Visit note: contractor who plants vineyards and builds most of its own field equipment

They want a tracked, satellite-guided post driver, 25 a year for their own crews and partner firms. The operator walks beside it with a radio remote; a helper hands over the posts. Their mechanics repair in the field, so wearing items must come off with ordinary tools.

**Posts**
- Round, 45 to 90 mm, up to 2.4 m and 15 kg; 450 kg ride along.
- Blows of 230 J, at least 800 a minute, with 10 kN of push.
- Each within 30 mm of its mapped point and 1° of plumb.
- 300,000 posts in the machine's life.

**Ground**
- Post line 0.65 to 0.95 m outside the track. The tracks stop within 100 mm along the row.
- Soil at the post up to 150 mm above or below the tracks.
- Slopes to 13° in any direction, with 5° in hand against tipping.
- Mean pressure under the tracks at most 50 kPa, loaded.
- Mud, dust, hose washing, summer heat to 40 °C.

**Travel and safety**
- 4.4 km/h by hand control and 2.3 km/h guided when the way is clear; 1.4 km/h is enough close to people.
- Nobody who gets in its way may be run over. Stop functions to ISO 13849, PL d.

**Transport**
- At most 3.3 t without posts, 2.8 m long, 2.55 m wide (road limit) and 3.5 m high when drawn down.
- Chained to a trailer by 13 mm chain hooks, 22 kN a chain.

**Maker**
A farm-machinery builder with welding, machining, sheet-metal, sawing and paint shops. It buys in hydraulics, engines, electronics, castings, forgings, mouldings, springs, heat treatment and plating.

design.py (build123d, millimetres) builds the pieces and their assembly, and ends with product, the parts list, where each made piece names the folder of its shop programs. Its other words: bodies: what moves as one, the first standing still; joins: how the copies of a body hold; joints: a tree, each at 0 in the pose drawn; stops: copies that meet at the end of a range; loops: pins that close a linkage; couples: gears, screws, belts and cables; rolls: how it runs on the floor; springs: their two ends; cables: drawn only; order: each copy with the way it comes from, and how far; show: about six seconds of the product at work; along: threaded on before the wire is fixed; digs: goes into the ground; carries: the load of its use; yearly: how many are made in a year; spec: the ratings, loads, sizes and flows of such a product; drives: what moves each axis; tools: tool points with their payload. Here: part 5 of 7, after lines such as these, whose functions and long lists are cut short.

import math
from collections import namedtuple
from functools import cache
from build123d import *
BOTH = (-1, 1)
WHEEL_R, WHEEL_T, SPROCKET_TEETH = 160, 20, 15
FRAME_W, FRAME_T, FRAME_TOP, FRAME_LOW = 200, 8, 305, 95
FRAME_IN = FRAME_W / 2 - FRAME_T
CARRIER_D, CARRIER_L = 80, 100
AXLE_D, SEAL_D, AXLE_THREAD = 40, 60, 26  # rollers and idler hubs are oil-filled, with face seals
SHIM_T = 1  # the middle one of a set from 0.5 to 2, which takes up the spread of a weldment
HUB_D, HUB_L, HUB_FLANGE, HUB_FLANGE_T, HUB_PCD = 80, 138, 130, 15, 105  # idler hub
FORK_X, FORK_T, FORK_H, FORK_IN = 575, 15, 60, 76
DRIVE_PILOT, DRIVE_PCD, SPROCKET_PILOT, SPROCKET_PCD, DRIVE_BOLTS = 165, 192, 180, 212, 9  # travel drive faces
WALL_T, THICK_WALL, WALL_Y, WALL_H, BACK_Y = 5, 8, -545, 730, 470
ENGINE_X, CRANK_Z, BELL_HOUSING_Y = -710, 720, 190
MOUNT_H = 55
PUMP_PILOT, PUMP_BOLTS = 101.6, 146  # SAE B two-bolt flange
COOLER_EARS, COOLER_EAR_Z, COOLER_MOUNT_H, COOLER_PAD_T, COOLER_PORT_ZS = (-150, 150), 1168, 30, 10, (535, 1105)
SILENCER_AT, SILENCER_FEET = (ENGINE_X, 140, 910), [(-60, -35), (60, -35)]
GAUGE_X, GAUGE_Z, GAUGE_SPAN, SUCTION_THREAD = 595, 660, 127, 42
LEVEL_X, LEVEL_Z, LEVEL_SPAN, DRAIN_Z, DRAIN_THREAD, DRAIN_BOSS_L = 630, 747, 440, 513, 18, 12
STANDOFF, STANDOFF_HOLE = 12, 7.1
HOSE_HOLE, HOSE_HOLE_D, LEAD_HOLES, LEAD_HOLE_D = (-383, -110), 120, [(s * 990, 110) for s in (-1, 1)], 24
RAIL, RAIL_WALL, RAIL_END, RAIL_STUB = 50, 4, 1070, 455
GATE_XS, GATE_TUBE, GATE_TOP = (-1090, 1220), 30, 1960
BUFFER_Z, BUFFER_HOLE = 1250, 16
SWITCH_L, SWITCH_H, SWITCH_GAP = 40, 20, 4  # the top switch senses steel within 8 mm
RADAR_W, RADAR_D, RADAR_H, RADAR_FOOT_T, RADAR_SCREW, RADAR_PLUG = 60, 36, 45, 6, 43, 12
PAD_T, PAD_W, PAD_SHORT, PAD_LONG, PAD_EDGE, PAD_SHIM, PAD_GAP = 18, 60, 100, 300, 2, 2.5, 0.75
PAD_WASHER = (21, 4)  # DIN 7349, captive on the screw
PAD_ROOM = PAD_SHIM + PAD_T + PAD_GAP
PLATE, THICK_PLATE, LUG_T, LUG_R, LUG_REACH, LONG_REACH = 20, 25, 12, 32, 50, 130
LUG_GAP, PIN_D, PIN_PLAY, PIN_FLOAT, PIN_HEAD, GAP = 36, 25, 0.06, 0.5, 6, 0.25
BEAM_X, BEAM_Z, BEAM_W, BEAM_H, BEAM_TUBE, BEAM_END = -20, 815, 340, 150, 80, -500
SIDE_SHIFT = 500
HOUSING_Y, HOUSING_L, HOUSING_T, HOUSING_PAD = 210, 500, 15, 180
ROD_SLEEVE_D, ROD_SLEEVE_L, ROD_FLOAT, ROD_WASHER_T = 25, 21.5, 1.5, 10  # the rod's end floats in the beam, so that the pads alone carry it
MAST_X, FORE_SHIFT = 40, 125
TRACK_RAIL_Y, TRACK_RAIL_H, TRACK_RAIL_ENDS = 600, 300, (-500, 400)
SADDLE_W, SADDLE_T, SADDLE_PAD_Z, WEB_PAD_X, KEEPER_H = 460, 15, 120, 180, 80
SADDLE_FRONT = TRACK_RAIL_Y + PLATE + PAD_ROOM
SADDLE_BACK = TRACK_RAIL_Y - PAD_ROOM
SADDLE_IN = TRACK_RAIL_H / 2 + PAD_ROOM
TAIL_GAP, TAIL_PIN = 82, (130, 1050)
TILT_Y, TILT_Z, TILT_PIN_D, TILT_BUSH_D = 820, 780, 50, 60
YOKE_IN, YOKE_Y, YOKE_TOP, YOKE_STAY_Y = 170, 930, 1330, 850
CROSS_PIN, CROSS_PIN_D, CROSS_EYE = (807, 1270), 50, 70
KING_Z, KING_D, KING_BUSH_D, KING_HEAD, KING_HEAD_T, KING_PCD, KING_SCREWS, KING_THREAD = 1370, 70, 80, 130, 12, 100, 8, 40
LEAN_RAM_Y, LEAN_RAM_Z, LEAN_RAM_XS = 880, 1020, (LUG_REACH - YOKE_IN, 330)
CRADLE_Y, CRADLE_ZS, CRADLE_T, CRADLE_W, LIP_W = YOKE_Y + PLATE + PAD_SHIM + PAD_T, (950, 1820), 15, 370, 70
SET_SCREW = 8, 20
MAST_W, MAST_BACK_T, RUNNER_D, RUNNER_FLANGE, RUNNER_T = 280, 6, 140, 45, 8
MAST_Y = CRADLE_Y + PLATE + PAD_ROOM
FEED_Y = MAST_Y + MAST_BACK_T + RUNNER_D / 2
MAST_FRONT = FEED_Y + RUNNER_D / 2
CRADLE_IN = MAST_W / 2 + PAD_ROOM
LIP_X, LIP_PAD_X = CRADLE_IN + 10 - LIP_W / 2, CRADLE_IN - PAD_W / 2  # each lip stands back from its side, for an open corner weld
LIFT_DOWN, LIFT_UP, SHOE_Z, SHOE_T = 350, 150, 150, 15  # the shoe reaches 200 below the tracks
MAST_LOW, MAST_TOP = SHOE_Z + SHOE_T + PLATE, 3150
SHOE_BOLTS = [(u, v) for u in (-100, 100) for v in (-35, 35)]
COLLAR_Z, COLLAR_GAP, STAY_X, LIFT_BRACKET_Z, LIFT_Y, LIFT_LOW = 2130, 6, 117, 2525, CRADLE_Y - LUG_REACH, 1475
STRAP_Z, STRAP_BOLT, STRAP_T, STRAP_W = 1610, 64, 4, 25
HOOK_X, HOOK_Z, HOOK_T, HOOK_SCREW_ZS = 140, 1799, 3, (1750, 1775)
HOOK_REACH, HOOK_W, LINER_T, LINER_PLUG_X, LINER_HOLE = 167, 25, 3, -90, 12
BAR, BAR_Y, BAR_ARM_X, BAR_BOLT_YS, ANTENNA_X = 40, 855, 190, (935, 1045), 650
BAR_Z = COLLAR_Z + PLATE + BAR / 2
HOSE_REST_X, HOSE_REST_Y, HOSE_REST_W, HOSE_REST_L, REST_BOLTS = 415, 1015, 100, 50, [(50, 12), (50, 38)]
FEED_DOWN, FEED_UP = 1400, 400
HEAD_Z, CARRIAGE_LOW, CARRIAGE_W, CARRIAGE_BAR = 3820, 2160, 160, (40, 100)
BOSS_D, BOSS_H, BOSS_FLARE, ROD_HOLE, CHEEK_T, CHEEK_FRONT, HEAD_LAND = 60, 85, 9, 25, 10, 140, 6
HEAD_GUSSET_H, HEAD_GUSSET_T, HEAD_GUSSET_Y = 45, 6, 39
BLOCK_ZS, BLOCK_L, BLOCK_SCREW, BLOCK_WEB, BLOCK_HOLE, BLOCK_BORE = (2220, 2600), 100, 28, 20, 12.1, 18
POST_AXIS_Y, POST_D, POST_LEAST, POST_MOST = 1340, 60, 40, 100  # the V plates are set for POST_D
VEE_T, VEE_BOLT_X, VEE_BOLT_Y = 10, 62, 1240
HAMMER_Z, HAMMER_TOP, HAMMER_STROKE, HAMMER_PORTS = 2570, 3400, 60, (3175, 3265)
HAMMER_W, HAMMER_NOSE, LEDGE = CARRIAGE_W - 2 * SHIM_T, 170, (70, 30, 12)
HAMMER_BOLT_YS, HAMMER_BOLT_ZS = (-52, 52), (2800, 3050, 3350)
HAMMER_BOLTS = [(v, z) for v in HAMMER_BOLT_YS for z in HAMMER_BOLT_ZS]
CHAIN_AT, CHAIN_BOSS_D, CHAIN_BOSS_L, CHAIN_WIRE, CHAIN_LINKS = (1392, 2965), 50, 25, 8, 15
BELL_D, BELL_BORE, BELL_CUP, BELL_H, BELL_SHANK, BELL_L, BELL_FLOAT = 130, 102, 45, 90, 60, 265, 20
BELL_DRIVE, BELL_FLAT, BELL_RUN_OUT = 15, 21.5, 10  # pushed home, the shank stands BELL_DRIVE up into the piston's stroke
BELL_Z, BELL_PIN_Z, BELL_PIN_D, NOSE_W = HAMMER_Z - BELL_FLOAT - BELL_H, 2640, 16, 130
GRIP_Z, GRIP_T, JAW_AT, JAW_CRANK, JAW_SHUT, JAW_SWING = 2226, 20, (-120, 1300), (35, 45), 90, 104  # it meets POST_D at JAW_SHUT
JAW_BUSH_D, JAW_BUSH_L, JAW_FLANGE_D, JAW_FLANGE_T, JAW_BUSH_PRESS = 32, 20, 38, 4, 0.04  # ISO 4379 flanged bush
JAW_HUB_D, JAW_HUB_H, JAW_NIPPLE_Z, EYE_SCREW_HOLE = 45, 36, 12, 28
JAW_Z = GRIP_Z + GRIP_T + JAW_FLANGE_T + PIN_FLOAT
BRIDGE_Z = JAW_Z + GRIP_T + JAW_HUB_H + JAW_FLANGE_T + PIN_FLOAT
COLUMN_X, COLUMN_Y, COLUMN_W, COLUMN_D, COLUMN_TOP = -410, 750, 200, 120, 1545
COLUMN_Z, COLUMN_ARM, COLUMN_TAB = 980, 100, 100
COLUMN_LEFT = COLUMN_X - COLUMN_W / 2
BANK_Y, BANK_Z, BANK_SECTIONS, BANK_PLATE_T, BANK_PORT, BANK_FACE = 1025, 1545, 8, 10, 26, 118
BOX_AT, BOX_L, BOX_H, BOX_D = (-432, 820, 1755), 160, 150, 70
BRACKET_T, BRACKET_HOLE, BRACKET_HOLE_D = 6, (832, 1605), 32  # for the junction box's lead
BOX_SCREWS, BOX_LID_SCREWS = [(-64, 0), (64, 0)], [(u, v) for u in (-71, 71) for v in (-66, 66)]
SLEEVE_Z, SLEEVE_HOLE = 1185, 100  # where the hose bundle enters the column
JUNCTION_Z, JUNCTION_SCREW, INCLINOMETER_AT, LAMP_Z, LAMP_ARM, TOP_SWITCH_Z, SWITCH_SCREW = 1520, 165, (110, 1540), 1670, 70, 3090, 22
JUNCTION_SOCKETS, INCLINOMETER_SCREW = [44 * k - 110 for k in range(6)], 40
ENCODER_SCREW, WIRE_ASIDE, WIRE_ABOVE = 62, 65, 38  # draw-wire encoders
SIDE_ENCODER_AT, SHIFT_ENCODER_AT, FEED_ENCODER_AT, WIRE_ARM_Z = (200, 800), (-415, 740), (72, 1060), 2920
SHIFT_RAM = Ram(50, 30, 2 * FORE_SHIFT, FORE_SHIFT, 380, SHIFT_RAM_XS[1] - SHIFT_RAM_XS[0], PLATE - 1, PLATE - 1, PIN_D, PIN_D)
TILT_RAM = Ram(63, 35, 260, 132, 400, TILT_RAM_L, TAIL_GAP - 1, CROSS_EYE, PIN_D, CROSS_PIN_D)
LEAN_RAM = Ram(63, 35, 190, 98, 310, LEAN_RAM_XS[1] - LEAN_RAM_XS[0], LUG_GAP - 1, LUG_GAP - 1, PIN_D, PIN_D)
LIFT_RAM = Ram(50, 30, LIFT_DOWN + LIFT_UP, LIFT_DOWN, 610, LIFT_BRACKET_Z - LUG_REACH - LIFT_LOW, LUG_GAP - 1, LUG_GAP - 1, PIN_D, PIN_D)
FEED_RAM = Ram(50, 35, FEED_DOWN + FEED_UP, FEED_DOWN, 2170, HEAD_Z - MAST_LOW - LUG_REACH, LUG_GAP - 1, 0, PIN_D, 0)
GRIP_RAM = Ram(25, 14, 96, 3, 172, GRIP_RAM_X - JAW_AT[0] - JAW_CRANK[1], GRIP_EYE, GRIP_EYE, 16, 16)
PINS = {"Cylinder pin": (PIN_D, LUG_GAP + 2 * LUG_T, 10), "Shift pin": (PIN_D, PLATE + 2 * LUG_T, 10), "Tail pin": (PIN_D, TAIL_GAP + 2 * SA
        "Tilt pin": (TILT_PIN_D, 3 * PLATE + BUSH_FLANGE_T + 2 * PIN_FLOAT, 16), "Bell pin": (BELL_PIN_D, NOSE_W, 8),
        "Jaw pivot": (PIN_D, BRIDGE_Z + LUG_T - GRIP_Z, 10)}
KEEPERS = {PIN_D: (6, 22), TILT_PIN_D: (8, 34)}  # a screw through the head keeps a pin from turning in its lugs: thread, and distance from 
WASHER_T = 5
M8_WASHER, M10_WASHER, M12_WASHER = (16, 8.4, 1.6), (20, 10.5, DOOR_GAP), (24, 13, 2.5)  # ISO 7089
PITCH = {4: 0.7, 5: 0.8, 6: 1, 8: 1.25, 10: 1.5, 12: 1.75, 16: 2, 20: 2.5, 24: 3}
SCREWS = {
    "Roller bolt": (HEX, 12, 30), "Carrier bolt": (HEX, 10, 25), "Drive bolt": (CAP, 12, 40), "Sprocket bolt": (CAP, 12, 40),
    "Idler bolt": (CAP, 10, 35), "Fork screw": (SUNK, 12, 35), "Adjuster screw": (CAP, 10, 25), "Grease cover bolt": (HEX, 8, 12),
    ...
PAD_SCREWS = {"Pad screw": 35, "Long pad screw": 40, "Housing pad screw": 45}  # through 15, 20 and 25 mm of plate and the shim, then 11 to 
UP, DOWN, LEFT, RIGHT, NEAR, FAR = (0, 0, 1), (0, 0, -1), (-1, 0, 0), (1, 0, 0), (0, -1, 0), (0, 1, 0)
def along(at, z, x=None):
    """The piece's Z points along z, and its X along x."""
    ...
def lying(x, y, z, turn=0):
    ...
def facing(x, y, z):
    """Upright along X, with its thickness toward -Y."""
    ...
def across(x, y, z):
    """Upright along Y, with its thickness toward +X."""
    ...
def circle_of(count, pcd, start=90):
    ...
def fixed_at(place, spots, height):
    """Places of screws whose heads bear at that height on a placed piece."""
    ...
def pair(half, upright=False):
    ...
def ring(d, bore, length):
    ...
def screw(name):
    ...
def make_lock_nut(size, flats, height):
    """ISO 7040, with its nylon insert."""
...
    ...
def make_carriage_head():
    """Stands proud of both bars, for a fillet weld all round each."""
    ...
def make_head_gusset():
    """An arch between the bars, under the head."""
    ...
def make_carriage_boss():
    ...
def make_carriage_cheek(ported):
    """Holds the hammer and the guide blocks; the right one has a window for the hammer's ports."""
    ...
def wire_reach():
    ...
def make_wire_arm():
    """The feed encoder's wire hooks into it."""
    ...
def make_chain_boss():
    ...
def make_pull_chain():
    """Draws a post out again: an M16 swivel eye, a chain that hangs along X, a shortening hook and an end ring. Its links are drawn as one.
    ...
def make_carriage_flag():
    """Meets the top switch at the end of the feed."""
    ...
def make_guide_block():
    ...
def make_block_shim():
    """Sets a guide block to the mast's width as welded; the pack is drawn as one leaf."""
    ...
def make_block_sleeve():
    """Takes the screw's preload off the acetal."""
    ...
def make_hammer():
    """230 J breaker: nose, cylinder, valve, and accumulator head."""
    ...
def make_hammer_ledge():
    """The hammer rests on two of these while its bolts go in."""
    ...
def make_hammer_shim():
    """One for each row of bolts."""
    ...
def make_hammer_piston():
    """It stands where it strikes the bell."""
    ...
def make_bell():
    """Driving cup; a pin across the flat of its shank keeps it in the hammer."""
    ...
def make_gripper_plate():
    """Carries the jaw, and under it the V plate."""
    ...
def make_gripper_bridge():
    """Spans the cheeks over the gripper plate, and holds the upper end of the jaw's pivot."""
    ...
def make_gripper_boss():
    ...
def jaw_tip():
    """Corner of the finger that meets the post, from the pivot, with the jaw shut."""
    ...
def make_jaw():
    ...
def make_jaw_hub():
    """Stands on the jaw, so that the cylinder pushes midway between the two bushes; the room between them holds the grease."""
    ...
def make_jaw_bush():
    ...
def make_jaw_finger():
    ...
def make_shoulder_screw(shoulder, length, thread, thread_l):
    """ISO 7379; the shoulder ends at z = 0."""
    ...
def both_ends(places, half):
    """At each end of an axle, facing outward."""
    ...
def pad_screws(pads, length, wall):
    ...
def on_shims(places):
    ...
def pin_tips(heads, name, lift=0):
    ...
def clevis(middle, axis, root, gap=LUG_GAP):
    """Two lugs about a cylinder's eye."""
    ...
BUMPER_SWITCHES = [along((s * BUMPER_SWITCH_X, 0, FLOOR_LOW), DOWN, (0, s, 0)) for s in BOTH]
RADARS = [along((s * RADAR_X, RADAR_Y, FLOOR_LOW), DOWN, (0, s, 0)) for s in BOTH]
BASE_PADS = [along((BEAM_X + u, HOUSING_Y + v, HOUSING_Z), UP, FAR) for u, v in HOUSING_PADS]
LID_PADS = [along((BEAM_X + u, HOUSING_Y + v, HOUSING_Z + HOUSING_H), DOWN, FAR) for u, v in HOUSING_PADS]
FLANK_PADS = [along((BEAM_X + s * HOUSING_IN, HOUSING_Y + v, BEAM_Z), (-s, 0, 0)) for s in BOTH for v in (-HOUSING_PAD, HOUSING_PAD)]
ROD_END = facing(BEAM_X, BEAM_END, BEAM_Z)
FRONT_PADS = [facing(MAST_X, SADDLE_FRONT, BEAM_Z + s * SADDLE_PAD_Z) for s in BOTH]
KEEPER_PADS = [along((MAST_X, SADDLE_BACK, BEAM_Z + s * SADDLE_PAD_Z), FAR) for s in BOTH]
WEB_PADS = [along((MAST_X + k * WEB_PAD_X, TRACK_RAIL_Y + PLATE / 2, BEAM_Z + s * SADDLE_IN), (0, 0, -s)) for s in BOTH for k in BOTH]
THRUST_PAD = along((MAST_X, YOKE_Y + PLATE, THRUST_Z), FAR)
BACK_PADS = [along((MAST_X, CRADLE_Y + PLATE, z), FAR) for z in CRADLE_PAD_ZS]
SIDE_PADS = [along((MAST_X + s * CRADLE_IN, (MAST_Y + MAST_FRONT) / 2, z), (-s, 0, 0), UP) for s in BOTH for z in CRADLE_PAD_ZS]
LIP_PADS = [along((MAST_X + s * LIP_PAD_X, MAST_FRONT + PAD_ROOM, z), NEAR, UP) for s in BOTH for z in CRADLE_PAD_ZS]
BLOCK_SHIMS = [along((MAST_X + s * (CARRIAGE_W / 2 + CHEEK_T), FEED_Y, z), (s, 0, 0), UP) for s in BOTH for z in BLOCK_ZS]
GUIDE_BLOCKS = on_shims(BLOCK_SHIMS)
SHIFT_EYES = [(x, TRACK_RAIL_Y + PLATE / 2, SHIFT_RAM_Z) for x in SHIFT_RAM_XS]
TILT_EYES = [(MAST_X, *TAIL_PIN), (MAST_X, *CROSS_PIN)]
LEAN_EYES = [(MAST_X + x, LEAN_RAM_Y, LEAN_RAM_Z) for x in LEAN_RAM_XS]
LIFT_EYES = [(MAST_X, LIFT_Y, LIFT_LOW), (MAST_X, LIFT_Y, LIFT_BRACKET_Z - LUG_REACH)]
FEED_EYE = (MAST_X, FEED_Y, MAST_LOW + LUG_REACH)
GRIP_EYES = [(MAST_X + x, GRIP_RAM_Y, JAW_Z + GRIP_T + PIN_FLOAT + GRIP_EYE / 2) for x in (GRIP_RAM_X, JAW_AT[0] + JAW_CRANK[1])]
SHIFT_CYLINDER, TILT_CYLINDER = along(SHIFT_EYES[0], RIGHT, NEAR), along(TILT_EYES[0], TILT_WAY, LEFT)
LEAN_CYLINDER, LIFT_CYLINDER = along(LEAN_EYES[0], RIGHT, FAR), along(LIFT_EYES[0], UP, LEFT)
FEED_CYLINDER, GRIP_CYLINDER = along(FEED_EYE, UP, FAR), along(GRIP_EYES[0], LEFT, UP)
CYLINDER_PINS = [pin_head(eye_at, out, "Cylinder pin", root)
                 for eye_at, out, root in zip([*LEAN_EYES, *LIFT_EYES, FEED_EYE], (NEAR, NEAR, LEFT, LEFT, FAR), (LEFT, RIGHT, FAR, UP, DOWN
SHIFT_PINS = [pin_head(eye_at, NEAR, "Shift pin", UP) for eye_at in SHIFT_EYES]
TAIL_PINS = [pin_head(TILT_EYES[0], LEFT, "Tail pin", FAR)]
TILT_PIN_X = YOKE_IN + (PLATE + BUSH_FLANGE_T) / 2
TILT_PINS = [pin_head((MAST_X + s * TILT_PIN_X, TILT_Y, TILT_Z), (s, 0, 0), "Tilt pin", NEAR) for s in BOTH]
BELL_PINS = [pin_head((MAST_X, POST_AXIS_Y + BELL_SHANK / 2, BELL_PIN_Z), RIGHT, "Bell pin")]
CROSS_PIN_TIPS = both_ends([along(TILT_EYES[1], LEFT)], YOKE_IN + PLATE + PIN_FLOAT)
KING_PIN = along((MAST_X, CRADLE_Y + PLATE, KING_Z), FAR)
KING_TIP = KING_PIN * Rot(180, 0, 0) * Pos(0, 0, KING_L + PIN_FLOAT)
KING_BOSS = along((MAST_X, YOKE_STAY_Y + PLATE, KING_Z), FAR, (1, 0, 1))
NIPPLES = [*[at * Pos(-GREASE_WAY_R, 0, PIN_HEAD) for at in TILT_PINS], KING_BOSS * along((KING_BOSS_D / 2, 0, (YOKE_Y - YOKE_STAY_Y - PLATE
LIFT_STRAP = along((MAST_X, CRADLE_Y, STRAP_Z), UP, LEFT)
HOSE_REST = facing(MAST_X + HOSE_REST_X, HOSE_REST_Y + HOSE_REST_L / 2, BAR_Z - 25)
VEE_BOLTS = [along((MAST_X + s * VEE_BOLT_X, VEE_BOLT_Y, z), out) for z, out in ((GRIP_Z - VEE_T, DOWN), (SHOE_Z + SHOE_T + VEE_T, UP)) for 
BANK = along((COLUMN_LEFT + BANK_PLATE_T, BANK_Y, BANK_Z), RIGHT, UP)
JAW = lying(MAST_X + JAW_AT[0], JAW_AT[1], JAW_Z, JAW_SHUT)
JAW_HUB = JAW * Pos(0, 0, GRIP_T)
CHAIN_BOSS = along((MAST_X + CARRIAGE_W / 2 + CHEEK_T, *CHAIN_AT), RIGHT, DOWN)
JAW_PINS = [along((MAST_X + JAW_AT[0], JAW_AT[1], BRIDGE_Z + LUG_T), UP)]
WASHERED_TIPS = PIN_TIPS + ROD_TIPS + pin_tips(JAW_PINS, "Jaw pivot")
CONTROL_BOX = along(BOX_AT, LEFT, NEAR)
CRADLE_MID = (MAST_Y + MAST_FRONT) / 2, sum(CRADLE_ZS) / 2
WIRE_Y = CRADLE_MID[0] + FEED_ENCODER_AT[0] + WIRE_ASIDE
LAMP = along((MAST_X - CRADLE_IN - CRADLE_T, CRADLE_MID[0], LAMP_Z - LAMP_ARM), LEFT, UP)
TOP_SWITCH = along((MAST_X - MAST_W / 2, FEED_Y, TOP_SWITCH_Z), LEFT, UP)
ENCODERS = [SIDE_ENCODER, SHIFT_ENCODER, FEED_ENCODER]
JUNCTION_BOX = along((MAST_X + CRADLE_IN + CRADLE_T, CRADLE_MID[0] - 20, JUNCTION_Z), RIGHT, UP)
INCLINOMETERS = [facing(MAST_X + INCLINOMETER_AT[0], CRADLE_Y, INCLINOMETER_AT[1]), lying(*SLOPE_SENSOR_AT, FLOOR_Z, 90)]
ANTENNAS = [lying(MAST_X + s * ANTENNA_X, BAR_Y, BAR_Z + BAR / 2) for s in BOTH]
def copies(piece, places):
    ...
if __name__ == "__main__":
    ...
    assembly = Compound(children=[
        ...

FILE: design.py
        *copies(make_beam_tube(), [facing(BEAM_X + s * (BEAM_W - BEAM_TUBE) / 2, TRACK_RAIL_Y, BEAM_Z) for s in BOTH]),  # Beam tube
        facing(BEAM_X, BEAM_END, BEAM_Z) * make_beam_end(),  # Beam end-1
        ROD_END * make_rod_sleeve(),  # Rod sleeve-1
        ROD_END * Pos(0, 0, ROD_SLEEVE_L) * make_rod_washer(),  # Rod washer-1
        ROD_END * Pos(0, 0, ROD_SLEEVE_L + ROD_WASHER_T) * screw("Rod screw"),  # Rod screw-1
        facing(sum(TRACK_RAIL_ENDS) / 2, TRACK_RAIL_Y + PLATE, BEAM_Z) * make_saddle_rail(),  # Saddle rail-1
        *copies(make_lug(LONG_REACH), clevis(SHIFT_EYES[0], FAR, UP, PLATE)),  # Long lug
        # Valve column
        across(COLUMN_LEFT - 15, SADDLE_FRONT + PLATE + COLUMN_ARM / 2, COLUMN_Z - SADDLE_T - COLUMN_ARM / 2) * make_column_arm(),  # Column arm-1
        lying(COLUMN_X, COLUMN_Y, COLUMN_Z - SADDLE_T) * make_column_base(),  # Column base-1
        across(COLUMN_X - 5, SADDLE_FRONT + PLATE + COLUMN_ARM, COLUMN_Z - SADDLE_T) * make_column_gusset(),  # Column gusset-1
        lying(COLUMN_X, COLUMN_Y, COLUMN_Z) * make_column(),  # Column-1
        lying(COLUMN_X, COLUMN_Y + COLUMN_D / 2, COLUMN_TOP) * make_column_top(),  # Column top-1
        facing(COLUMN_X, COLUMN_Y, SLEEVE_Z) * make_grommet(SLEEVE_HOLE, WALL_T),  # Column grommet-1
        across(*BOX_AT) * make_box_bracket(),  # Box bracket-1
        across(BOX_AT[0] + BRACKET_T, *BRACKET_HOLE) * make_grommet(BRACKET_HOLE_D, BRACKET_T),  # Bracket grommet-1
        across(COLUMN_LEFT, BANK_Y, BANK_Z) * make_bank_plate(),  # Bank plate-1
        BANK * make_valve_bank(),  # Valve bank-1
        CONTROL_BOX * make_control_box(),  # Control box-1
        CONTROL_BOX * Pos(0, 0, 16) * make_driver_board(),  # Driver board-1
        CONTROL_BOX * Pos(0, 0, BOX_D) * make_control_box_lid(),  # Control box lid-1
        *copies(screw("Box screw"), fixed_at(CONTROL_BOX, BOX_SCREWS, 6) + fixed_at(CONTROL_BOX, BOX_LID_SCREWS, BOX_D + 4)),  # Box screw
        # Saddle
        facing(MAST_X, SADDLE_FRONT + PLATE, BEAM_Z) * make_saddle_plate(),  # Saddle plate-1
        *copies(make_saddle_web(), [lying(MAST_X, (SADDLE_FRONT + SADDLE_BACK - SADDLE_T) / 2, BEAM_Z + s * (SADDLE_IN + SADDLE_T / 2) - SADDLE_T / 2) for s in BOTH]),  # Saddle web
        *copies(make_saddle_keeper(), [along((MAST_X, SADDLE_BACK, BEAM_Z + s * (SADDLE_IN - KEEPER_H / 2)), NEAR, (s, 0, 0)) for s in BOTH]),  # Saddle keeper
        *copies(make_saddle_lug(), [across(MAST_X + s * TILT_PIN_X + k * (PINS["Tilt pin"][1] - PLATE) / 2 - PLATE / 2, TILT_Y, TILT_Z) for s in BOTH for k in (-s, s)]),  # Saddle lug
        *copies(make_saddle_tail(), [across(MAST_X + s * (TAIL_GAP + SADDLE_T) / 2 - SADDLE_T / 2, *TAIL_PIN) for s in BOTH]),  # Saddle tail
        SHIFT_CYLINDER * make_barrel(SHIFT_RAM),  # Shift barrel-1
        SHIFT_CYLINDER * make_rod(SHIFT_RAM),  # Shift rod-1
        # Yoke
        facing(MAST_X, YOKE_Y + PLATE, KING_Z) * make_yoke_plate(),  # Yoke plate-1
        facing(MAST_X, YOKE_STAY_Y + PLATE, KING_Z) * make_yoke_stay(),  # Yoke stay-1
        KING_BOSS * make_king_boss(),  # King boss-1
        across(MAST_X - YOKE_IN - PLATE, TILT_Y, TILT_Z) * make_yoke_cheek(False),  # Left yoke cheek-1
        across(MAST_X + YOKE_IN, TILT_Y, TILT_Z) * make_yoke_cheek(True),  # Right yoke cheek-1
        *copies(make_tilt_bush(), [along((MAST_X + s * (YOKE_IN + PLATE), TILT_Y, TILT_Z), (s, 0, 0)) for s in BOTH]),  # Tilt bush
        *copies(make_king_bush(), [facing(MAST_X, YOKE_STAY_Y, KING_Z), along((MAST_X, YOKE_Y + PLATE, KING_Z), FAR)]),  # King bush
        along(TILT_EYES[1], LEFT) * make_cross_pin(),  # Cross pin-1
        *copies(make_cross_spacer(), both_ends([along(TILT_EYES[1], LEFT)], CROSS_EYE / 2 + GAP)),  # Cross spacer
        *copies(make_set_screw(*SET_SCREW), [facing(MAST_X + s * (YOKE_IN + PLATE / 2), CROSS_PIN[0] - (CROSS_PIN_D - PIN_PLAY) / 2 - SET_SCREW[1], CROSS_PIN[1]) for s in BOTH]),  # Set screw
        TILT_CYLINDER * make_barrel(TILT_RAM),  # Tilt barrel-1
        TILT_CYLINDER * make_rod(TILT_RAM),  # Tilt rod-1
        LEAN_CYLINDER * make_barrel(LEAN_RAM),  # Lean barrel-1
        LEAN_CYLINDER * make_rod(LEAN_RAM),  # Lean rod-1
        # Cradle
        facing(MAST_X, CRADLE_Y + PLATE, KING_Z) * make_cradle_plate(),  # Cradle plate-1
        across(MAST_X - CRADLE_IN - CRADLE_T, *CRADLE_MID) * make_cradle_side(-1),  # Left cradle side-1
        across(MAST_X + CRADLE_IN, *CRADLE_MID) * make_cradle_side(1),  # Right cradle side-1
        *copies(make_cradle_lip(), [along((MAST_X + s * LIP_X, MAST_FRONT + PAD_ROOM, CRADLE_MID[1]), FAR, (s, 0, 0)) for s in BOTH]),  # Cradle lip
        facing(LEAN_EYES[1][0] + LUG_REACH + 30, CRADLE_Y, LEAN_RAM_Z) * make_cradle_horn(),  # Cradle horn-1
        lying(MAST_X, CRADLE_Y, CRADLE_ZS[0] - CRADLE_T) * make_cradle_rib(),  # Cradle rib-1
        *copies(make_collar_stay(), [lying(MAST_X + s * STAY_X, CRADLE_Y + PLATE / 2, CRADLE_ZS[1]) for s in BOTH]),  # Collar stay
        lying(MAST_X, MAST_Y, COLLAR_Z) * make_mast_collar(),  # Mast collar-1
        KING_PIN * make_king_pin(),  # King pin-1
        *copies(screw("King pin screw"), fixed_at(KING_PIN, circle_of(KING_SCREWS, KING_PCD, -90), KING_HEAD_T)),  # King pin screw
        facing(MAST_X, CRADLE_Y, KING_Z) * make_king_spacer(),  # King spacer-1
        KING_TIP * make_end_washer(KING_D, 20, LUG_T),  # King washer-1
        KING_TIP * Pos(0, 0, LUG_T) * screw("King pin bolt"),  # King pin bolt-1
        JUNCTION_BOX * make_junction_box(),  # Junction box-1
        *copies(make_inclinometer(), INCLINOMETERS),  # Inclinometer
        *copies(make_encoder(), ENCODERS),  # Encoder
        *copies(screw("Sensor screw"), [spot for at in ENCODERS for spot in fixed_at(at, pair(ENCODER_SCREW), 6)]),  # Sensor screw
        *copies(screw("Sensor screw"), fixed_at(JUNCTION_BOX, pair(JUNCTION_SCREW), 6) + fixed_at(INCLINOMETERS[0], pair(INCLINOMETER_SCREW), 6)),  # Sensor screw
        *copies(screw("Sensor screw"), [spot for at in BUMPER_SWITCHES for spot in fixed_at(at, pair(SWITCH_SCREW), 6)]),  # Sensor screw
        LAMP * make_lamp(),  # Lamp-1
        TOP_SWITCH * make_top_switch(),  # Top switch-1
        *copies(screw("Sensor screw"), fixed_at(LAMP, pair(SWITCH_SCREW, True), 6) + fixed_at(TOP_SWITCH, pair(SWITCH_SCREW), 6)),  # Sensor screw
        *copies(make_hose_hook(), [across(MAST_X + s * HOOK_X, CRADLE_Y, HOOK_Z) for s in BOTH]),  # Hose hook
        *copies(make_hook_liner(), [across(MAST_X + s * HOOK_X, CRADLE_Y, HOOK_Z) for s in BOTH]),  # Hook liner
        *copies(screw("Sensor screw"), [facing(MAST_X + s * HOOK_X, CRADLE_Y - HOOK_T, z) for s in BOTH for z in HOOK_SCREW_ZS]),  # Sensor screw
        *copies(screw("Sensor screw"), fixed_at(INCLINOMETERS[1], pair(INCLINOMETER_SCREW), 6)),  # Sensor screw
        *copies(make_radar(), RADARS),  # Radar
        *copies(screw("Sensor screw"), [spot for at in RADARS for spot in fixed_at(at, pair(RADAR_SCREW), RADAR_FOOT_T)]),  # Sensor screw
        LIFT_CYLINDER * make_barrel(LIFT_RAM),  # Lift barrel-1
        LIFT_CYLINDER * make_rod(LIFT_RAM),  # Lift rod-1
        LIFT_STRAP * make_lift_strap(),  # Lift strap-1
        *copies(screw("Strap bolt"), [LIFT_STRAP * along((s * STRAP_BOLT, STRAP_T, 0), FAR) for s in BOTH]),  # Strap bolt
        # Pads, lugs and pins of all slides and cylinders
        *copies(make_pad(PAD_SHORT), on_shims(BASE_PADS + LID_PADS + FLANK_PADS + [THRUST_PAD] + SIDE_PADS + LIP_PADS + WEB_PADS)),  # Short pad
        *copies(make_pad_shim(PAD_SHORT), BASE_PADS + LID_PADS + FLANK_PADS + SIDE_PADS + LIP_PADS + WEB_PADS + [THRUST_PAD]),  # Short shim
        *copies(make_pad(PAD_LONG), on_shims(FRONT_PADS + KEEPER_PADS + BACK_PADS)),  # Long pad
        *copies(make_pad_shim(PAD_LONG), FRONT_PADS + KEEPER_PADS + BACK_PADS),  # Long shim
        *copies(make_pad_screw(PAD_SCREWS["Pad screw"]), pad_screws(BASE_PADS, PAD_SHORT, HOUSING_T) + pad_screws(SIDE_PADS + LIP_PADS, PAD_SHORT, CRADLE_T)),  # Pad screw
        *copies(make_pad_screw(PAD_SCREWS["Pad screw"]), pad_screws(KEEPER_PADS, PAD_LONG, SADDLE_T) + pad_screws(WEB_PADS, PAD_SHORT, SADDLE_T)),  # Pad screw
        *copies(make_pad_screw(PAD_SCREWS["Long pad screw"]), pad_screws([THRUST_PAD], PAD_SHORT, PLATE) + pad_screws(FRONT_PADS + BACK_PADS, PAD_LONG, PLATE)),  # Long pad screw
        *copies(make_pad_screw(PAD_SCREWS["Housing pad screw"]), pad_screws(LID_PADS + FLANK_PADS, PAD_SHORT, THICK_PLATE)),  # Housing pad screw
        *copies(make_lug(), clevis(SHIFT_EYES[1], FAR, UP, PLATE) + clevis(LEAN_EYES[0], FAR, LEFT) + clevis(LEAN_EYES[1], FAR, RIGHT)),  # Lug
        *copies(make_lug(), clevis(LIFT_EYES[0], RIGHT, FAR) + clevis(LIFT_EYES[1], RIGHT, UP) + clevis(FEED_EYE, FAR, DOWN)),  # Lug
        *copies(make_pin("Cylinder pin"), CYLINDER_PINS),  # Cylinder pin
        *copies(make_pin("Shift pin"), SHIFT_PINS),  # Shift pin
        *copies(make_pin("Tail pin"), TAIL_PINS),  # Tail pin
        *copies(make_end_washer(PIN_D, 10), WASHERED_TIPS),  # Pin washer
        *copies(screw("Pin bolt"), [at * Pos(0, 0, WASHER_T) for at in WASHERED_TIPS]),  # Pin bolt
        *copies(screw("Keeper screw"), [at * Pos(KEEPERS[PIN_D][1], 0, PIN_HEAD) for at in CYLINDER_PINS + SHIFT_PINS + TAIL_PINS + JAW_PINS]),  # Keeper screw
        *copies(make_pin("Tilt pin"), TILT_PINS),  # Tilt pin
        *copies(make_end_washer(TILT_PIN_D, 16), pin_tips(TILT_PINS, "Tilt pin") + CROSS_PIN_TIPS),  # Tilt washer
        *copies(screw("Tilt pin bolt"), [at * Pos(0, 0, WASHER_T) for at in pin_tips(TILT_PINS, "Tilt pin") + CROSS_PIN_TIPS]),  # Tilt pin bolt
        *copies(screw("Tilt keeper screw"), [at * Pos(KEEPERS[TILT_PIN_D][1], 0, PIN_HEAD) for at in TILT_PINS]),  # Tilt keeper screw
        *copies(make_grease_nipple(), [*NIPPLES, JAW_HUB * along((0, JAW_HUB_D / 2, JAW_NIPPLE_Z), FAR)]),  # Grease nipple
        # Mast
        *copies(make_mast_runner(), [lying(MAST_X + s * MAST_W / 2, FEED_Y, MAST_LOW, 90 * s) for s in BOTH]),  # Mast runner
        facing(MAST_X, MAST_Y + MAST_BACK_T, MAST_LOW) * make_mast_back(),  # Mast back-1
        lying(MAST_X, FEED_Y, MAST_TOP) * make_mast_cap(),  # Mast cap-1
        lying(MAST_X, FEED_Y, MAST_LOW - PLATE) * make_mast_foot(),  # Mast foot-1
        lying(MAST_X, MAST_Y, LIFT_BRACKET_Z) * make_lift_bracket(),  # Lift bracket-1
        lying(MAST_X, FEED_Y, SHOE_Z) * make_guide_shoe(),  # Guide shoe-1
        *copies(screw("Shoe screw"), [along((MAST_X + u, FEED_Y + v, SHOE_Z), DOWN) for u, v in SHOE_BOLTS]),  # Shoe screw
        *copies(make_vee_plate(), [lying(MAST_X, apex(POST_D), z) for z in (GRIP_Z - VEE_T, SHOE_Z + SHOE_T)]),  # Vee plate
        *copies(ring(*M12_WASHER), VEE_BOLTS),  # Vee washer

        *copies(screw("Vee bolt"), [at * Pos(0, 0, M12_WASHER[2]) for at in VEE_BOLTS]),  # Vee bolt
        FEED_CYLINDER * make_barrel(FEED_RAM),  # Feed barrel-1
        FEED_CYLINDER * make_rod(FEED_RAM),  # Feed rod-1
        # Antenna bar
        across(MAST_X - ANTENNA_X - BAR / 2, BAR_Y, BAR_Z) * make_antenna_bar(),  # Antenna bar-1
        facing(MAST_X, BAR_Y + WALL_T / 2, BAR_Z + BAR / 2) * make_bar_gusset(),  # Bar gusset-1
        *copies(make_antenna_arm(), [along((MAST_X + s * BAR_ARM_X, BAR_Y + BAR / 2, BAR_Z), FAR, LEFT) for s in BOTH]),  # Antenna arm
        across(MAST_X + BAR_ARM_X + BAR / 2, HOSE_REST_Y, BAR_Z) * make_hose_arm(),  # Hose arm-1
        HOSE_REST * make_hose_rest(),  # Hose rest-1
        *copies(make_rest_sleeve(), [HOSE_REST * along((HOSE_REST_W / 2 - 5, v, z), LEFT) for v, z in REST_BOLTS]),  # Rest sleeve
        *copies(screw("Rest bolt"), [HOSE_REST * along((HOSE_REST_W / 2, v, z), RIGHT) for v, z in REST_BOLTS]),  # Rest bolt
        *copies(make_lock_nut(8, 13, 6.8), [HOSE_REST * along((-HOSE_REST_W / 2, v, z), LEFT) for v, z in REST_BOLTS]),  # Rest nut
        *copies(screw("Bar bolt"), [lying(MAST_X + s * BAR_ARM_X, y, BAR_Z - BAR / 2 + 3) for s in BOTH for y in BAR_BOLT_YS]),  # Bar bolt
        *copies(make_antenna_stem(), ANTENNAS),  # Antenna stem
        *copies(make_stem_sleeve(), [at * Pos(0, 0, 3 - BAR) for at in ANTENNAS]),  # Stem sleeve
        *copies(make_lock_nut(12, 18, 10.8), [at * Rot(180, 0, 0) * Pos(0, 0, BAR) for at in ANTENNAS]),  # Stem nut
        *copies(make_antenna(), [at * Pos(0, 0, 62) for at in ANTENNAS]),  # Antenna
        # Carriage
        *copies(make_carriage_bar(), [lying(MAST_X + s * (CARRIAGE_W - CARRIAGE_BAR[0]) / 2, FEED_Y, CARRIAGE_LOW, 90 - 90 * s) for s in BOTH]),  # Carriage bar
        lying(MAST_X, FEED_Y, HEAD_Z) * make_carriage_head(),  # Carriage head-1
        *copies(make_head_gusset(), [facing(MAST_X, FEED_Y + s * HEAD_GUSSET_Y + HEAD_GUSSET_T / 2, HEAD_Z) for s in BOTH]),  # Head gusset
        lying(MAST_X, FEED_Y, HEAD_Z + PLATE) * make_carriage_boss(),  # Carriage boss-1
        lying(MAST_X, FEED_Y, HEAD_Z + PLATE + BOSS_H) * make_lock_nut(24, 36, 21.5),  # Rod nut-1
        across(MAST_X - CARRIAGE_W / 2 - CHEEK_T, FEED_Y, CARRIAGE_LOW) * make_carriage_cheek(False),  # Left carriage cheek-1
        across(MAST_X + CARRIAGE_W / 2, FEED_Y, CARRIAGE_LOW) * make_carriage_cheek(True),  # Right carriage cheek-1
        lying(MAST_X + CARRIAGE_W / 2 + CHEEK_T + wire_reach() / 2 + 7, WIRE_Y + 3, WIRE_ARM_Z) * make_wire_arm(),  # Wire arm-1
        lying(MAST_X - (MAST_W / 2 - RUNNER_T - SWITCH_GAP + CARRIAGE_W / 2 + CHEEK_T) / 2, FEED_Y, TOP_SWITCH_Z - FEED_UP - 7) * make_carriage_flag(),  # Carriage flag-1
        CHAIN_BOSS * make_chain_boss(),  # Chain boss-1
        CHAIN_BOSS * Pos(0, 0, CHAIN_BOSS_L) * make_pull_chain(),  # Pull chain-1
        *copies(make_block_shim(), BLOCK_SHIMS),  # Block shim
        *copies(make_guide_block(), GUIDE_BLOCKS),  # Guide block
        *copies(make_block_sleeve(), [spot for at in GUIDE_BLOCKS for spot in fixed_at(at, pair(BLOCK_SCREW), 0)]),  # Block sleeve
        *copies(ring(*M8_WASHER), [spot for at in GUIDE_BLOCKS for spot in fixed_at(at, pair(BLOCK_SCREW), BLOCK_WEB)]),  # Block washer
        *copies(screw("Block screw"), [spot for at in GUIDE_BLOCKS for spot in fixed_at(at, pair(BLOCK_SCREW), BLOCK_WEB + M8_WASHER[2])]),  # Block screw
        lying(MAST_X, POST_AXIS_Y, HAMMER_Z) * make_hammer(),  # Hammer-1
        lying(MAST_X, POST_AXIS_Y, BELL_Z + BELL_L + BELL_FLOAT) * make_hammer_piston(),  # Hammer piston-1
        *copies(make_hammer_ledge(), [across(MAST_X + s * (CARRIAGE_W - LEDGE[2]) / 2 - LEDGE[2] / 2, POST_AXIS_Y - 30, HAMMER_Z + HAMMER_NOSE - LEDGE[1] / 2) for s in BOTH]),  # Hammer ledge
        *copies(make_hammer_shim(), [across(MAST_X + s * (HAMMER_W + SHIM_T) / 2 - SHIM_T / 2, POST_AXIS_Y + v, sum(HAMMER_BOLT_ZS[::2]) / 2) for s in BOTH for v in HAMMER_BOLT_YS]),  # Hammer shim
        *copies(screw("Hammer bolt"), [along((MAST_X + s * (CARRIAGE_W / 2 + CHEEK_T), POST_AXIS_Y + v, z), (s, 0, 0)) for s in BOTH for v, z in HAMMER_BOLTS]),  # Hammer bolt
        lying(MAST_X, POST_AXIS_Y, BELL_Z) * make_bell(),  # Bell-1
        *copies(make_pin("Bell pin"), BELL_PINS),  # Bell pin
        *copies(make_end_washer(BELL_PIN_D, 8), pin_tips(BELL_PINS, "Bell pin")),  # Bell pin washer
        *copies(screw("Bell pin bolt"), pin_tips(BELL_PINS, "Bell pin", WASHER_T)),  # Bell pin bolt
        lying(MAST_X, FEED_Y, GRIP_Z) * make_gripper_plate(),  # Gripper plate-1
        lying(MAST_X, FEED_Y, BRIDGE_Z) * make_gripper_bridge(),  # Gripper bridge-1
        lying(*GRIP_EYES[0][:2], GRIP_Z + GRIP_T) * make_gripper_boss(),  # Gripper boss-1
        JAW * make_jaw(),  # Jaw-1
        JAW * Pos(jaw_tip()[0] + 15, jaw_tip()[1] + 10, -85) * make_jaw_finger(),  # Jaw finger-1
        JAW_HUB * make_jaw_hub(),  # Jaw hub-1
        *copies(make_jaw_bush(), [JAW * Rot(180, 0, 0), JAW_HUB * Pos(0, 0, JAW_HUB_H)]),  # Jaw bush
        *copies(make_pin("Jaw pivot"), JAW_PINS),  # Jaw pivot
        *copies(make_shoulder_screw(16, 20, 12, 18), [lying(*GRIP_EYES[0][:2], GRIP_Z + 2 * GRIP_T + JAW_FLANGE_T), lying(*GRIP_EYES[1][:2], JAW_Z + GRIP_T)]),  # Eye screw
        GRIP_CYLINDER * make_barrel(GRIP_RAM),  # Grip barrel-1
        GRIP_CYLINDER * make_rod(GRIP_RAM),  # Grip rod-1
    ])


# The product

def names(text):
    """Copies from a list such as "Floor, Roller-1..5": a name without a number is its first copy."""
    found = []
    for item in text.split(", "):
        piece, _, numbers = item.partition("-") if item[-1].isdigit() else (item, "", "1")
        first, _, last = numbers.partition("..")
        found += [item] if item[0] == "@" else [f"{piece}-{k}" for k in range(int(first), int(last or first) + 1)]
    return found


def made(material, finish, pieces):
    return {name: {"folder": name.lower().replace(" ", "_"), "material": material, "finish": finish} for name in pieces.split(", ")}


def bought(what, finish, grams, threads=(), material="steel", **more):
    return {"bought": what, "finish": finish, "material": material, "grams": grams, **({"threads": list(threads)} if threads else {}), **more}


def thread(size, out, depth, *mouths, male=False, pitch=None):
    """Threads that run from each mouth against out."""
    return [{"male": male, "d": size, "pitch": pitch or PITCH[size], "from": list(at), "to": [a - depth * o for a, o in zip(at, out)]} for at in mouths]


def cylinder(name, ram, grams, threads=(), more=""):
    what = f"hydraulic cylinder {ram.bore}/{ram.rod} x {ram.stroke}, 15 MPa, with load-holding valve{more}"
    return {f"{name} barrel": bought(what, BLACK, grams[0]), f"{name} rod": bought(what, "chrome", grams[1], threads)}


def axle_threads(size, depth, half):
    return [t for s in BOTH for t in thread(size, (0, 0, s), depth, (0, 0, s * half))]


def joined(how, piece, others):
    return [[names(piece)[0], other, how] for other in names(others)]


def welded(piece, others):
    """MAG fillet welds, but for the beam tubes' bevelled ends at the saddle rail, which are welded through the whole wall."""
    return joined("weld", piece, others)


def put(what, way=None, travel=250):
    return {"put": names(what), **({"from": list(way), "travel": travel} if way else {})}


def led(what, *path):
    return {"put": names(what), "path": [list(move) for move in path]}


def group(name, *steps):
    return {"group": name, "steps": list(steps)}


def back(way):
    return tuple(-c for c in way)


def roller_steps(k, out):
    return [put(f"Roller-{k}, Roller axle-{k}", DOWN), put(f"Axle spacer-{2 * k - 1}..{2 * k}", DOWN, 100),
            put(f"Roller bolt-{2 * k - 1}", out, 40), put(f"Roller bolt-{2 * k}", back(out), 40)]


def frame_group(k, side, out):
    return group(f"{side} frame", put(f"Near frame half-{k}"), put(f"Far frame half-{k}", FAR), put(f"Adjuster seat-{k}, Frame rib-{k}", DOWN), put(f"Fork guide-{4 * k - 3}..{4 * k}", RIGHT),
                 put(f"Carrier ear-{2 * k - 1}..{2 * k}", UP), put(f"Motor plate-{k}", LEFT), put(f"Frame pad-{2 * k - 1}..{2 * k}", out))


def track_steps(k, out):
    return [put(f"Travel motor-{k}, Travel hub-{k}", out, 400), *[put(f"Drive bolt-{n}", back(out), 40) for n in range(9 * k - 8, 9 * k + 1)],
            put(f"Sprocket-{k}", out), put(f"Sprocket bolt-{9 * k - 8}..{9 * k}", out, 120),
            group(f"idler wheel {k}", put(f"Idler hub-{k}, Idler axle-{k}"), put(f"Idler disc-{k}", out), put(f"Idler bolt-{6 * k - 5}..{6 * k}", out, 90)),
            group(f"idler {k}", put(f"Fork plate-{k}"), put(f"Fork arm-{2 * k - 1}..{2 * k}", RIGHT), put(f"Track adjuster-{k}", LEFT),
                  put(f"Adjuster screw-{2 * k - 1}..{2 * k}", LEFT, 40), put(f"@idler wheel {k}", RIGHT), put(f"Axle spacer-{2 * k + 19}..{2 * k + 20}", RIGHT, 100),
                  put(f"Fork screw-{2 * k - 1}", out, 50), put(f"Fork screw-{2 * k}", back(out), 50)),
            put(f"@idler {k}", RIGHT, 800), *[step for n in range(5 * k - 4, 5 * k + 1) for step in roller_steps(n, out)],
            put(f"Carrier roller-{k}, Carrier axle-{k}", UP), put(f"Carrier bolt-{2 * k - 1}", out, 40), put(f"Carrier bolt-{2 * k}", back(out), 40),
            put(f"Grease cover-{k}", out), put(f"Grease cover bolt-{2 * k - 1}..{2 * k}", out, 40),
            {"put": [f"Track belt-{k}"], "in_place": "wound"}]  # the endless belt is levered on with the idler let back


def pin_steps(pin, k, out, travel=80):
    return [put(pin, out, travel), put(f"Keeper screw-{k}", out, 20), put(f"Pin washer-{k}", back(out), 15), put(f"Pin bolt-{k}", back(out), 30)]


def bumper_steps(k, out):
    both = f"{2 * k - 1}..{2 * k}"
    ends = [led(f"{name}-{2 * k + n}", (-35 * out[0], 0, 0), (0, -70 * s, 0), (400 * out[0], 0, 0)) for name in ("Pin washer", "Pin bolt") for n, s in zip((7, 8), BOTH)]
    return [put(f"Bumper rod-{both}", out), *ends,
            put(f"Bumper spring-{both}", out), group(f"bumper back {k}", put(f"Bumper back-{k}"), put(f"Bumper flag-{k}", back(out))),
            put(f"@bumper back {k}", out), put(f"Bumper bolt-{both}", out, 40), put(f"Bumper-{k}", out), put(f"Bumper screw-{4 * k - 3}..{4 * k}", out, 80),
            put(f"Bumper switch-{k}", out), put(f"Sensor screw-{2 * k + 9}..{2 * k + 10}", DOWN, 40),
            put(f"Radar-{k}", DOWN, 120), put(f"Sensor screw-{2 * k + 23}..{2 * k + 24}", DOWN, 40)]


def gate_steps(k, upright, out):
    both = f"{2 * k - 1}..{2 * k}"
    return [group(f"gate bar {k}", put(f"Gate bar-{k}"), put(f"Gate sleeve-{both}", UP), put(f"Weld nut-{2 * k + 5}..{2 * k + 6}", out)),
            *[group(f"gate leg {n}", put(f"{upright}-{n - 2 * k + 2}"), put(f"Gate slide-{n}", back(out)), put(f"Gate buffer-{n}", way, 20))
              for n, way in ((2 * k - 1, NEAR), (2 * k, FAR))],
            put(f"@gate leg {2 * k - 1}", out, 500), put(f"@gate leg {2 * k}", out, 500), put(f"Clamp bolt-{2 * k - 1}", NEAR, 30), put(f"Clamp bolt-{2 * k}", FAR, 30),
            put(f"@gate bar {k}", UP, 700), put(f"Clamp lever-{both}", out, 40)]


def hinge(name, on, at, axis, span=None, **more):
    return {"name": name, "type": "hinge", "on": on, "moves": more.pop("moves", name), "at": list(at), "axis": list(axis), **({"range": span} if span else {}), **more}


def slide(name, on, at, axis, span, **more):
    return {**hinge(name, on, at, axis, span, **more), "type": "slide"}


def gate_out(x):
    """How far an end frame is drawn out of the rails."""
    return abs(x) - GATE_TUBE / 2 - RAIL_END


def stops(joint, span, *pairs):
    return [{"joint": joint, "at": at, "between": names(between)} for at, between in zip(span, pairs * 2)]


def drive(joint, by, rated, peak, speed):
    """A cylinder's brake is its load-holding valve."""
    return {"joint": joint, "by": names(by), "rated": rated, "peak": peak, "speed": speed, "brake": joint != "hammer"}


RED, GREEN, GREY, BLACK, ZINC = "#c8141e paint", "#5f9b32 paint", "#45484a paint", "#24262a paint", "zinc steel"
S235, S355, DC01, ALLOY = "mild steel S235", "structural steel S355", "steel DC01", "alloy steel 42CrMo4"
TRAVEL_DRIVE = "planetary travel drive 40:1, two-speed piston motor 25 and 13 cm3 with spring brake, counterbalance valve and speed sensor"
ROLLER = "track roller 130 x 170, hardened, oil-filled, with metal face seals"
IDLER_HUB = "idler hub 80 x 138 with a six-bolt flange, oil-filled, with metal face seals"
CARRIER = "track carrier roller 80 x 100, sealed"
BREAKER = "hydraulic breaker 230 J, 800 to 1200 blows a minute"
CONTROL_ENCLOSURE = "aluminium enclosure 160 x 150 x 74, IP66"
SIDE_RANGE, FORE_RANGE, LIFT_RANGE, FEED_RANGE = [0, SIDE_SHIFT], [-FORE_SHIFT, FORE_SHIFT], [-LIFT_DOWN, LIFT_UP], [-FEED_DOWN, FEED_UP]
HAMMER_RANGE = [-BELL_DRIVE, HAMMER_STROKE]

PIECES = {
    **made(S355, RED, "Near frame half, Far frame half, Adjuster seat, Frame rib, Frame pad, Fork guide, Carrier ear, Motor plate, Cross member, Near bearer, Far bearer, "
           "Bearer tie, Lashing eye, Fork plate, Fork arm, Idler disc, Carriage bar, Carriage head, Carriage boss, Left carriage cheek, Right carriage cheek, Wire arm, "
           "Head gusset, Chain boss, Carriage flag, Hammer ledge, Gripper plate, Gripper bridge, Gripper boss, Vee plate, Jaw, Jaw hub, Jaw finger"),
    **made(S235, RED, "Grease cover, Beacon bracket, Beacon pole, Bumper back, Bumper flag, Antenna bar, Bar gusset, Antenna arm, Hose arm, Hose rest"),
    **made("wear steel 450 HB", RED, "Sprocket"),
    **made(S355, GREY, "Floor, Floor edge, Side wall, Engine bulkhead, Tank bulkhead, Pedestal, Pedestal cap, Bay tray, Engine sill, Tank guard, Cooler pad, "
           "Bumper guide, Slotted guide, Housing base, Housing side, Housing lid, Ram bracket, Ram gusset, Beam tube, Beam end, Rod washer, Saddle rail, Long lug"),
    **made(DC01, GREY, "Grille, Engine hood, End panel"),
    **made(S235, BLACK, "Oil tank shell, Oil tank side, Oil tank port side, Oil tank lid, Oil baffle, Cleaning cover, Suction boss, Drain boss, Fuel tank shell, "
           "Fuel tank side, Fuel tank lid, Tank foot, Battery frame, Battery clamp, Lift strap"),
    **made(S235, "#9aa0a8 paint", "Cabinet shell, Cabinet base, Cabinet roof, Cabinet front"),
    **made(S235, GREEN, "Cabinet door, Near rail, Far left rail, Far right rail, Near post, Far post, Post foot, Post cap, Bunk, Channel rail, Channel tie, "
           "Far tie, Left deck, Right deck, Stake socket, Stake, Stake tip, Display guard, Gate slide, Left upright, Right upright, Gate sleeve, Gate bar, Rail pad"),
    **made(S235, "white paint", "Beacon plate, Pole socket"),
    **made(S355, BLACK, "Saddle plate, Saddle web, Saddle keeper, Saddle lug, Saddle tail, Column arm, Column base, Column gusset, Column, Column top, Bank plate, "
           "Box bracket, Lug, Yoke plate, Yoke stay, King boss, Left yoke cheek, Right yoke cheek, Cradle plate, Left cradle side, Right cradle side, Cradle lip, "
           "Cradle horn, Cradle rib, Collar stay, Mast collar, Mast runner, Mast back, Mast cap, Mast foot, Lift bracket, Guide shoe"),
    **made(ALLOY, ZINC, "Cylinder pin, Shift pin, Tail pin, Tilt pin, Cross pin, King pin, Bell pin, Jaw pivot, Bumper rod"),  # from quenched and tempered bar
    **made(ALLOY, "blackened steel", "Bell"),
    **made(S235, ZINC, "Pin washer, Tilt washer, King washer, Bell pin washer, King spacer, Cross spacer, Block sleeve, Stem sleeve, Rod sleeve, Rest sleeve, Hose hook"),
    **made(DC01, ZINC, "Axle spacer, Short shim, Long shim, Block shim, Hammer shim"),
    **made("phosphor bronze", "bronze", "Tilt bush, King bush"),
    **made("acetal (POM)", "black plastic", "Short pad, Long pad, Guide block"),
    **made("rubber NBR", "black rubber", "Cover gasket"),
    **made("aluminium 6063-T6", "aluminium", "Bumper"),
    **made("spring steel", RED, "Bumper spring"),
    **made("foam", "black rubber", "Door gasket"),
    **made("FR4", "green", "Stop board, Driver board"),
    **{name: {"bought": f"{standard} M{size}x{length}"} for name, (standard, size, length) in SCREWS.items()},
    **{name: bought(f"socket cap screw M8 x {length} with captive DIN 7349 washer", ZINC, 28, thread(8, UP, length - PAD_WASHER[1], (0, 0, 0), male=True))
       for name, length in PAD_SCREWS.items()},
    "Weld nut": {"bought": "ISO4032 M10"}, "Gauge nut": {"bought": "ISO4032 M12"}, "Door nut": {"bought": "DIN1587 M10"}, "Station nut": {"bought": "ISO4032 M5"},
    "Frame nut": {"bought": "ISO7040 M16"}, "Stem nut": {"bought": "ISO7040 M12"}, "Rod nut": {"bought": "ISO7040 M24"}, "Rest nut": {"bought": "ISO7040 M8"},
    "Block washer": {"bought": "ISO7089 M8"}, "Door washer": {"bought": "ISO7089 M10"}, "Vee washer": {"bought": "ISO7089 M12"},
    "Standoff": {"bought": f"STANDOFF M4x{STANDOFF}"}, "Module standoff": {"bought": f"STANDOFF M5x{STANDOFF}"},
    "Set screw": {"bought": "ISO4026 M{}x{}".format(*SET_SCREW)},
    "Hood screw": bought("DIN 316 wing screw M5 x 6", ZINC, 8, thread(5, UP, 6, (0, 0, 0), male=True)),
    "Grease nipple": bought("DIN 71412 A grease nipple M6", ZINC, 3, thread(6, UP, 5.5, (0, 0, 0), male=True)),
    "Roller": bought(ROLLER, RED, 10500), "Roller axle": bought(ROLLER, "steel", 2000, axle_threads(12, AXLE_THREAD, FRAME_IN - SHIM_T)),
    "Idler hub": bought(IDLER_HUB, RED, 5200, thread(10, UP, HUB_FLANGE_T, *[(u, v, -WHEEL_T / 2) for u, v in circle_of(6, HUB_PCD)])),
    "Idler axle": bought(IDLER_HUB, "steel", 1700, axle_threads(12, AXLE_THREAD, FORK_IN - SHIM_T)),
    "Track belt": bought("rubber track belt 250 x 72 x 57, steel cords and cores", "black rubber", 115000, material="rubber"),
    "Travel motor": bought(TRAVEL_DRIVE, RED, 26000, thread(12, DOWN, 20, *[(u, v, -FRAME_W / 2) for u, v in circle_of(DRIVE_BOLTS, DRIVE_PCD)])),
    "Travel hub": bought(TRAVEL_DRIVE, RED, 17000, thread(12, UP, 22, *[(u, v, -WHEEL_T / 2) for u, v in circle_of(DRIVE_BOLTS, SPROCKET_PCD)])),
    "Carrier roller": bought(CARRIER, RED, 1400),
    "Carrier axle": bought(CARRIER, "steel", 250, axle_threads(10, 20, CARRIER_L / 2 + 2)),
    "Track adjuster": bought("track adjuster, grease cylinder with 18 kN recoil spring", BLACK, 11000),
    "Engine": bought("three-cylinder diesel engine 27 kW, water-cooled, with 12 V starter, 55 A alternator and remote-filter plate", "#6e747a paint", 170000,
                     thread(12, FAR, 25, *[(u, BELL_HOUSING_Y, 0) for u, _ in pair(PUMP_BOLTS / 2)])
                     + thread(8, UP, 16, *[(u, SILENCER_AT[1] + v, SILENCER_AT[2] - CRANK_Z) for u, v in SILENCER_FEET])),
    "Engine mount": bought("rubber-metal engine mount 75 x 55, M10", "black rubber", 550, thread(10, UP, 10, (0, 0, 0), male=True) + thread(10, UP, 20, (0, 0, MOUNT_H))),
    "Pump": bought("tandem gear pump 14 + 14 cm3, 75 L/min at 15 MPa, SAE B", BLACK, 14000),
    "Cooler": bought("combined radiator and oil cooler 450 x 660", BLACK, 24000, material="aluminium"),
    "Cooler mount": bought("rubber-metal mount 40 x 30, M8", "black rubber", 90, thread(8, UP, 9, (0, 0, 0), male=True) + thread(8, UP, 12, (0, 0, COOLER_MOUNT_H))),
    "Coolant bottle": bought("coolant expansion bottle 1.5 L", "white plastic", 350, material="PP"),
    "Relay box": bought("sealed relay and fuse box 12 V: start 50 A, glow plugs 40 A, stop solenoid 30 A", "black plastic", 450, material="PA6"),
    "Silencer": bought("silencer with particulate filter", "stainless steel", 12000),
    "Air filter": bought("dry air cleaner, 5 inch, with outlet elbow", "black plastic", 2200, material="PP"),
    "Oil filter": bought("remote filter head with spin-on lube oil filter, 3/4-16", "aluminium", 900, material="aluminium"),
    "Travel valve": bought("proportional valve block 12 V with self-monitoring CAN drivers and hand overrides: two inlets with relief and dump valves, two sections, "
                           "speed pilot, carry-over", BLACK, 20000),
    "Valve bank": bought("proportional valve bank 12 V, 75 L/min, eight sections with port reliefs and hand levers", GREY, 40000),
    "Return filter": bought("tank-top return filter 10 um, 120 L/min", "aluminium", 2100, material="aluminium"),
    "Strainer": bought("suction strainer 125 um, M42 x 1.5", ZINC, 600, thread(SUCTION_THREAD, UP, 20, (0, 0, 0), male=True, pitch=1.5)),
    "Filler cap": bought("breather filler cap M36 x 1.5", "aluminium", 180, thread(36, UP, 12, (0, 0, 0), male=True, pitch=1.5), "aluminium"),
    "Fuel pickup": bought("fuel pickup with return and level sender, M36 x 1.5", ZINC, 400, thread(36, UP, 12, (0, 0, 0), male=True, pitch=1.5)),
    "Sight gauge": bought("oil level gauge, 127 mm centres", "#d8d59a plastic", 150, material="PA6"),
    "Level tube": bought(f"oil level tube, {LEVEL_SPAN} mm centres", "#4f7fc0 plastic", 200, material="PA6"),
    "Drain valve": bought("tank drain valve M18 x 1.5 with cap", "brass", 70, thread(DRAIN_THREAD, UP, DRAIN_BOSS_L, (0, 0, 0), male=True, pitch=1.5), "brass"),
    "Gauge bolt": bought("hollow bolt M12 x 35 with sealing washer", ZINC, 40, thread(12, UP, 22, (0, 0, -13), male=True)),
    "Fuse terminal": bought("battery terminal clamp with cover and two fuses, 250 A and 30 A", "red plastic", 250, material="PA6"),
    "Master switch": bought("surface-mounted battery master switch 12 V 300 A, IP66", "red plastic", 350, material="PA6"),
    "Reset button": bought("reset push button M22, changeover contact, IP67", "#2d5fa0 plastic", 40, thread(22, UP, 15, (0, 0, 0), male=True, pitch=1.5), "PA6"),
    "Key switch": bought("key switch M22, two poles, 12 V 10 A, IP67", "black plastic", 70, thread(22, UP, 15, (0, 0, 0), male=True, pitch=1.5), "PA6"),
    "Button nut": bought("panel nut M22 x 1.5", "black plastic", 3, thread(22, UP, 5, (0, 0, 5), pitch=1.5), "PA6"),
    "Aerial": bought("flange-mounted whip aerial 434 MHz", "black plastic", 120, material="PA6"),
    "Lead clip": bought("screw-on cable clip for 6 mm, with M6 insert", "black plastic", 8, thread(6, DOWN, 12, (0, 0, 0)), "PA6"),
    "Gate buffer": bought(f"push-in rubber buffer for a {BUFFER_HOLE} mm hole", "black rubber", 10, material="rubber EPDM"),
    "Hook liner": bought(f"moulded rubber lining for a {HOOK_W} x {HOOK_T} mm hook, with a plug for a {LINER_HOLE} mm hole", "black rubber", 40, material="rubber EPDM"),
    **{name: bought(f"rubber grommet for a {d} mm hole", "black rubber", grams, material="rubber EPDM")
       for name, d, grams in (("Floor grommet", HOSE_HOLE_D, 30), ("Lead grommet", LEAD_HOLE_D, 5), ("Column grommet", SLEEVE_HOLE, 20),
                              ("Bracket grommet", BRACKET_HOLE_D, 5))},
    "Battery": bought("lead-acid starter battery 12 V 74 Ah, case L3", "black plastic", 18000, material="PP"),
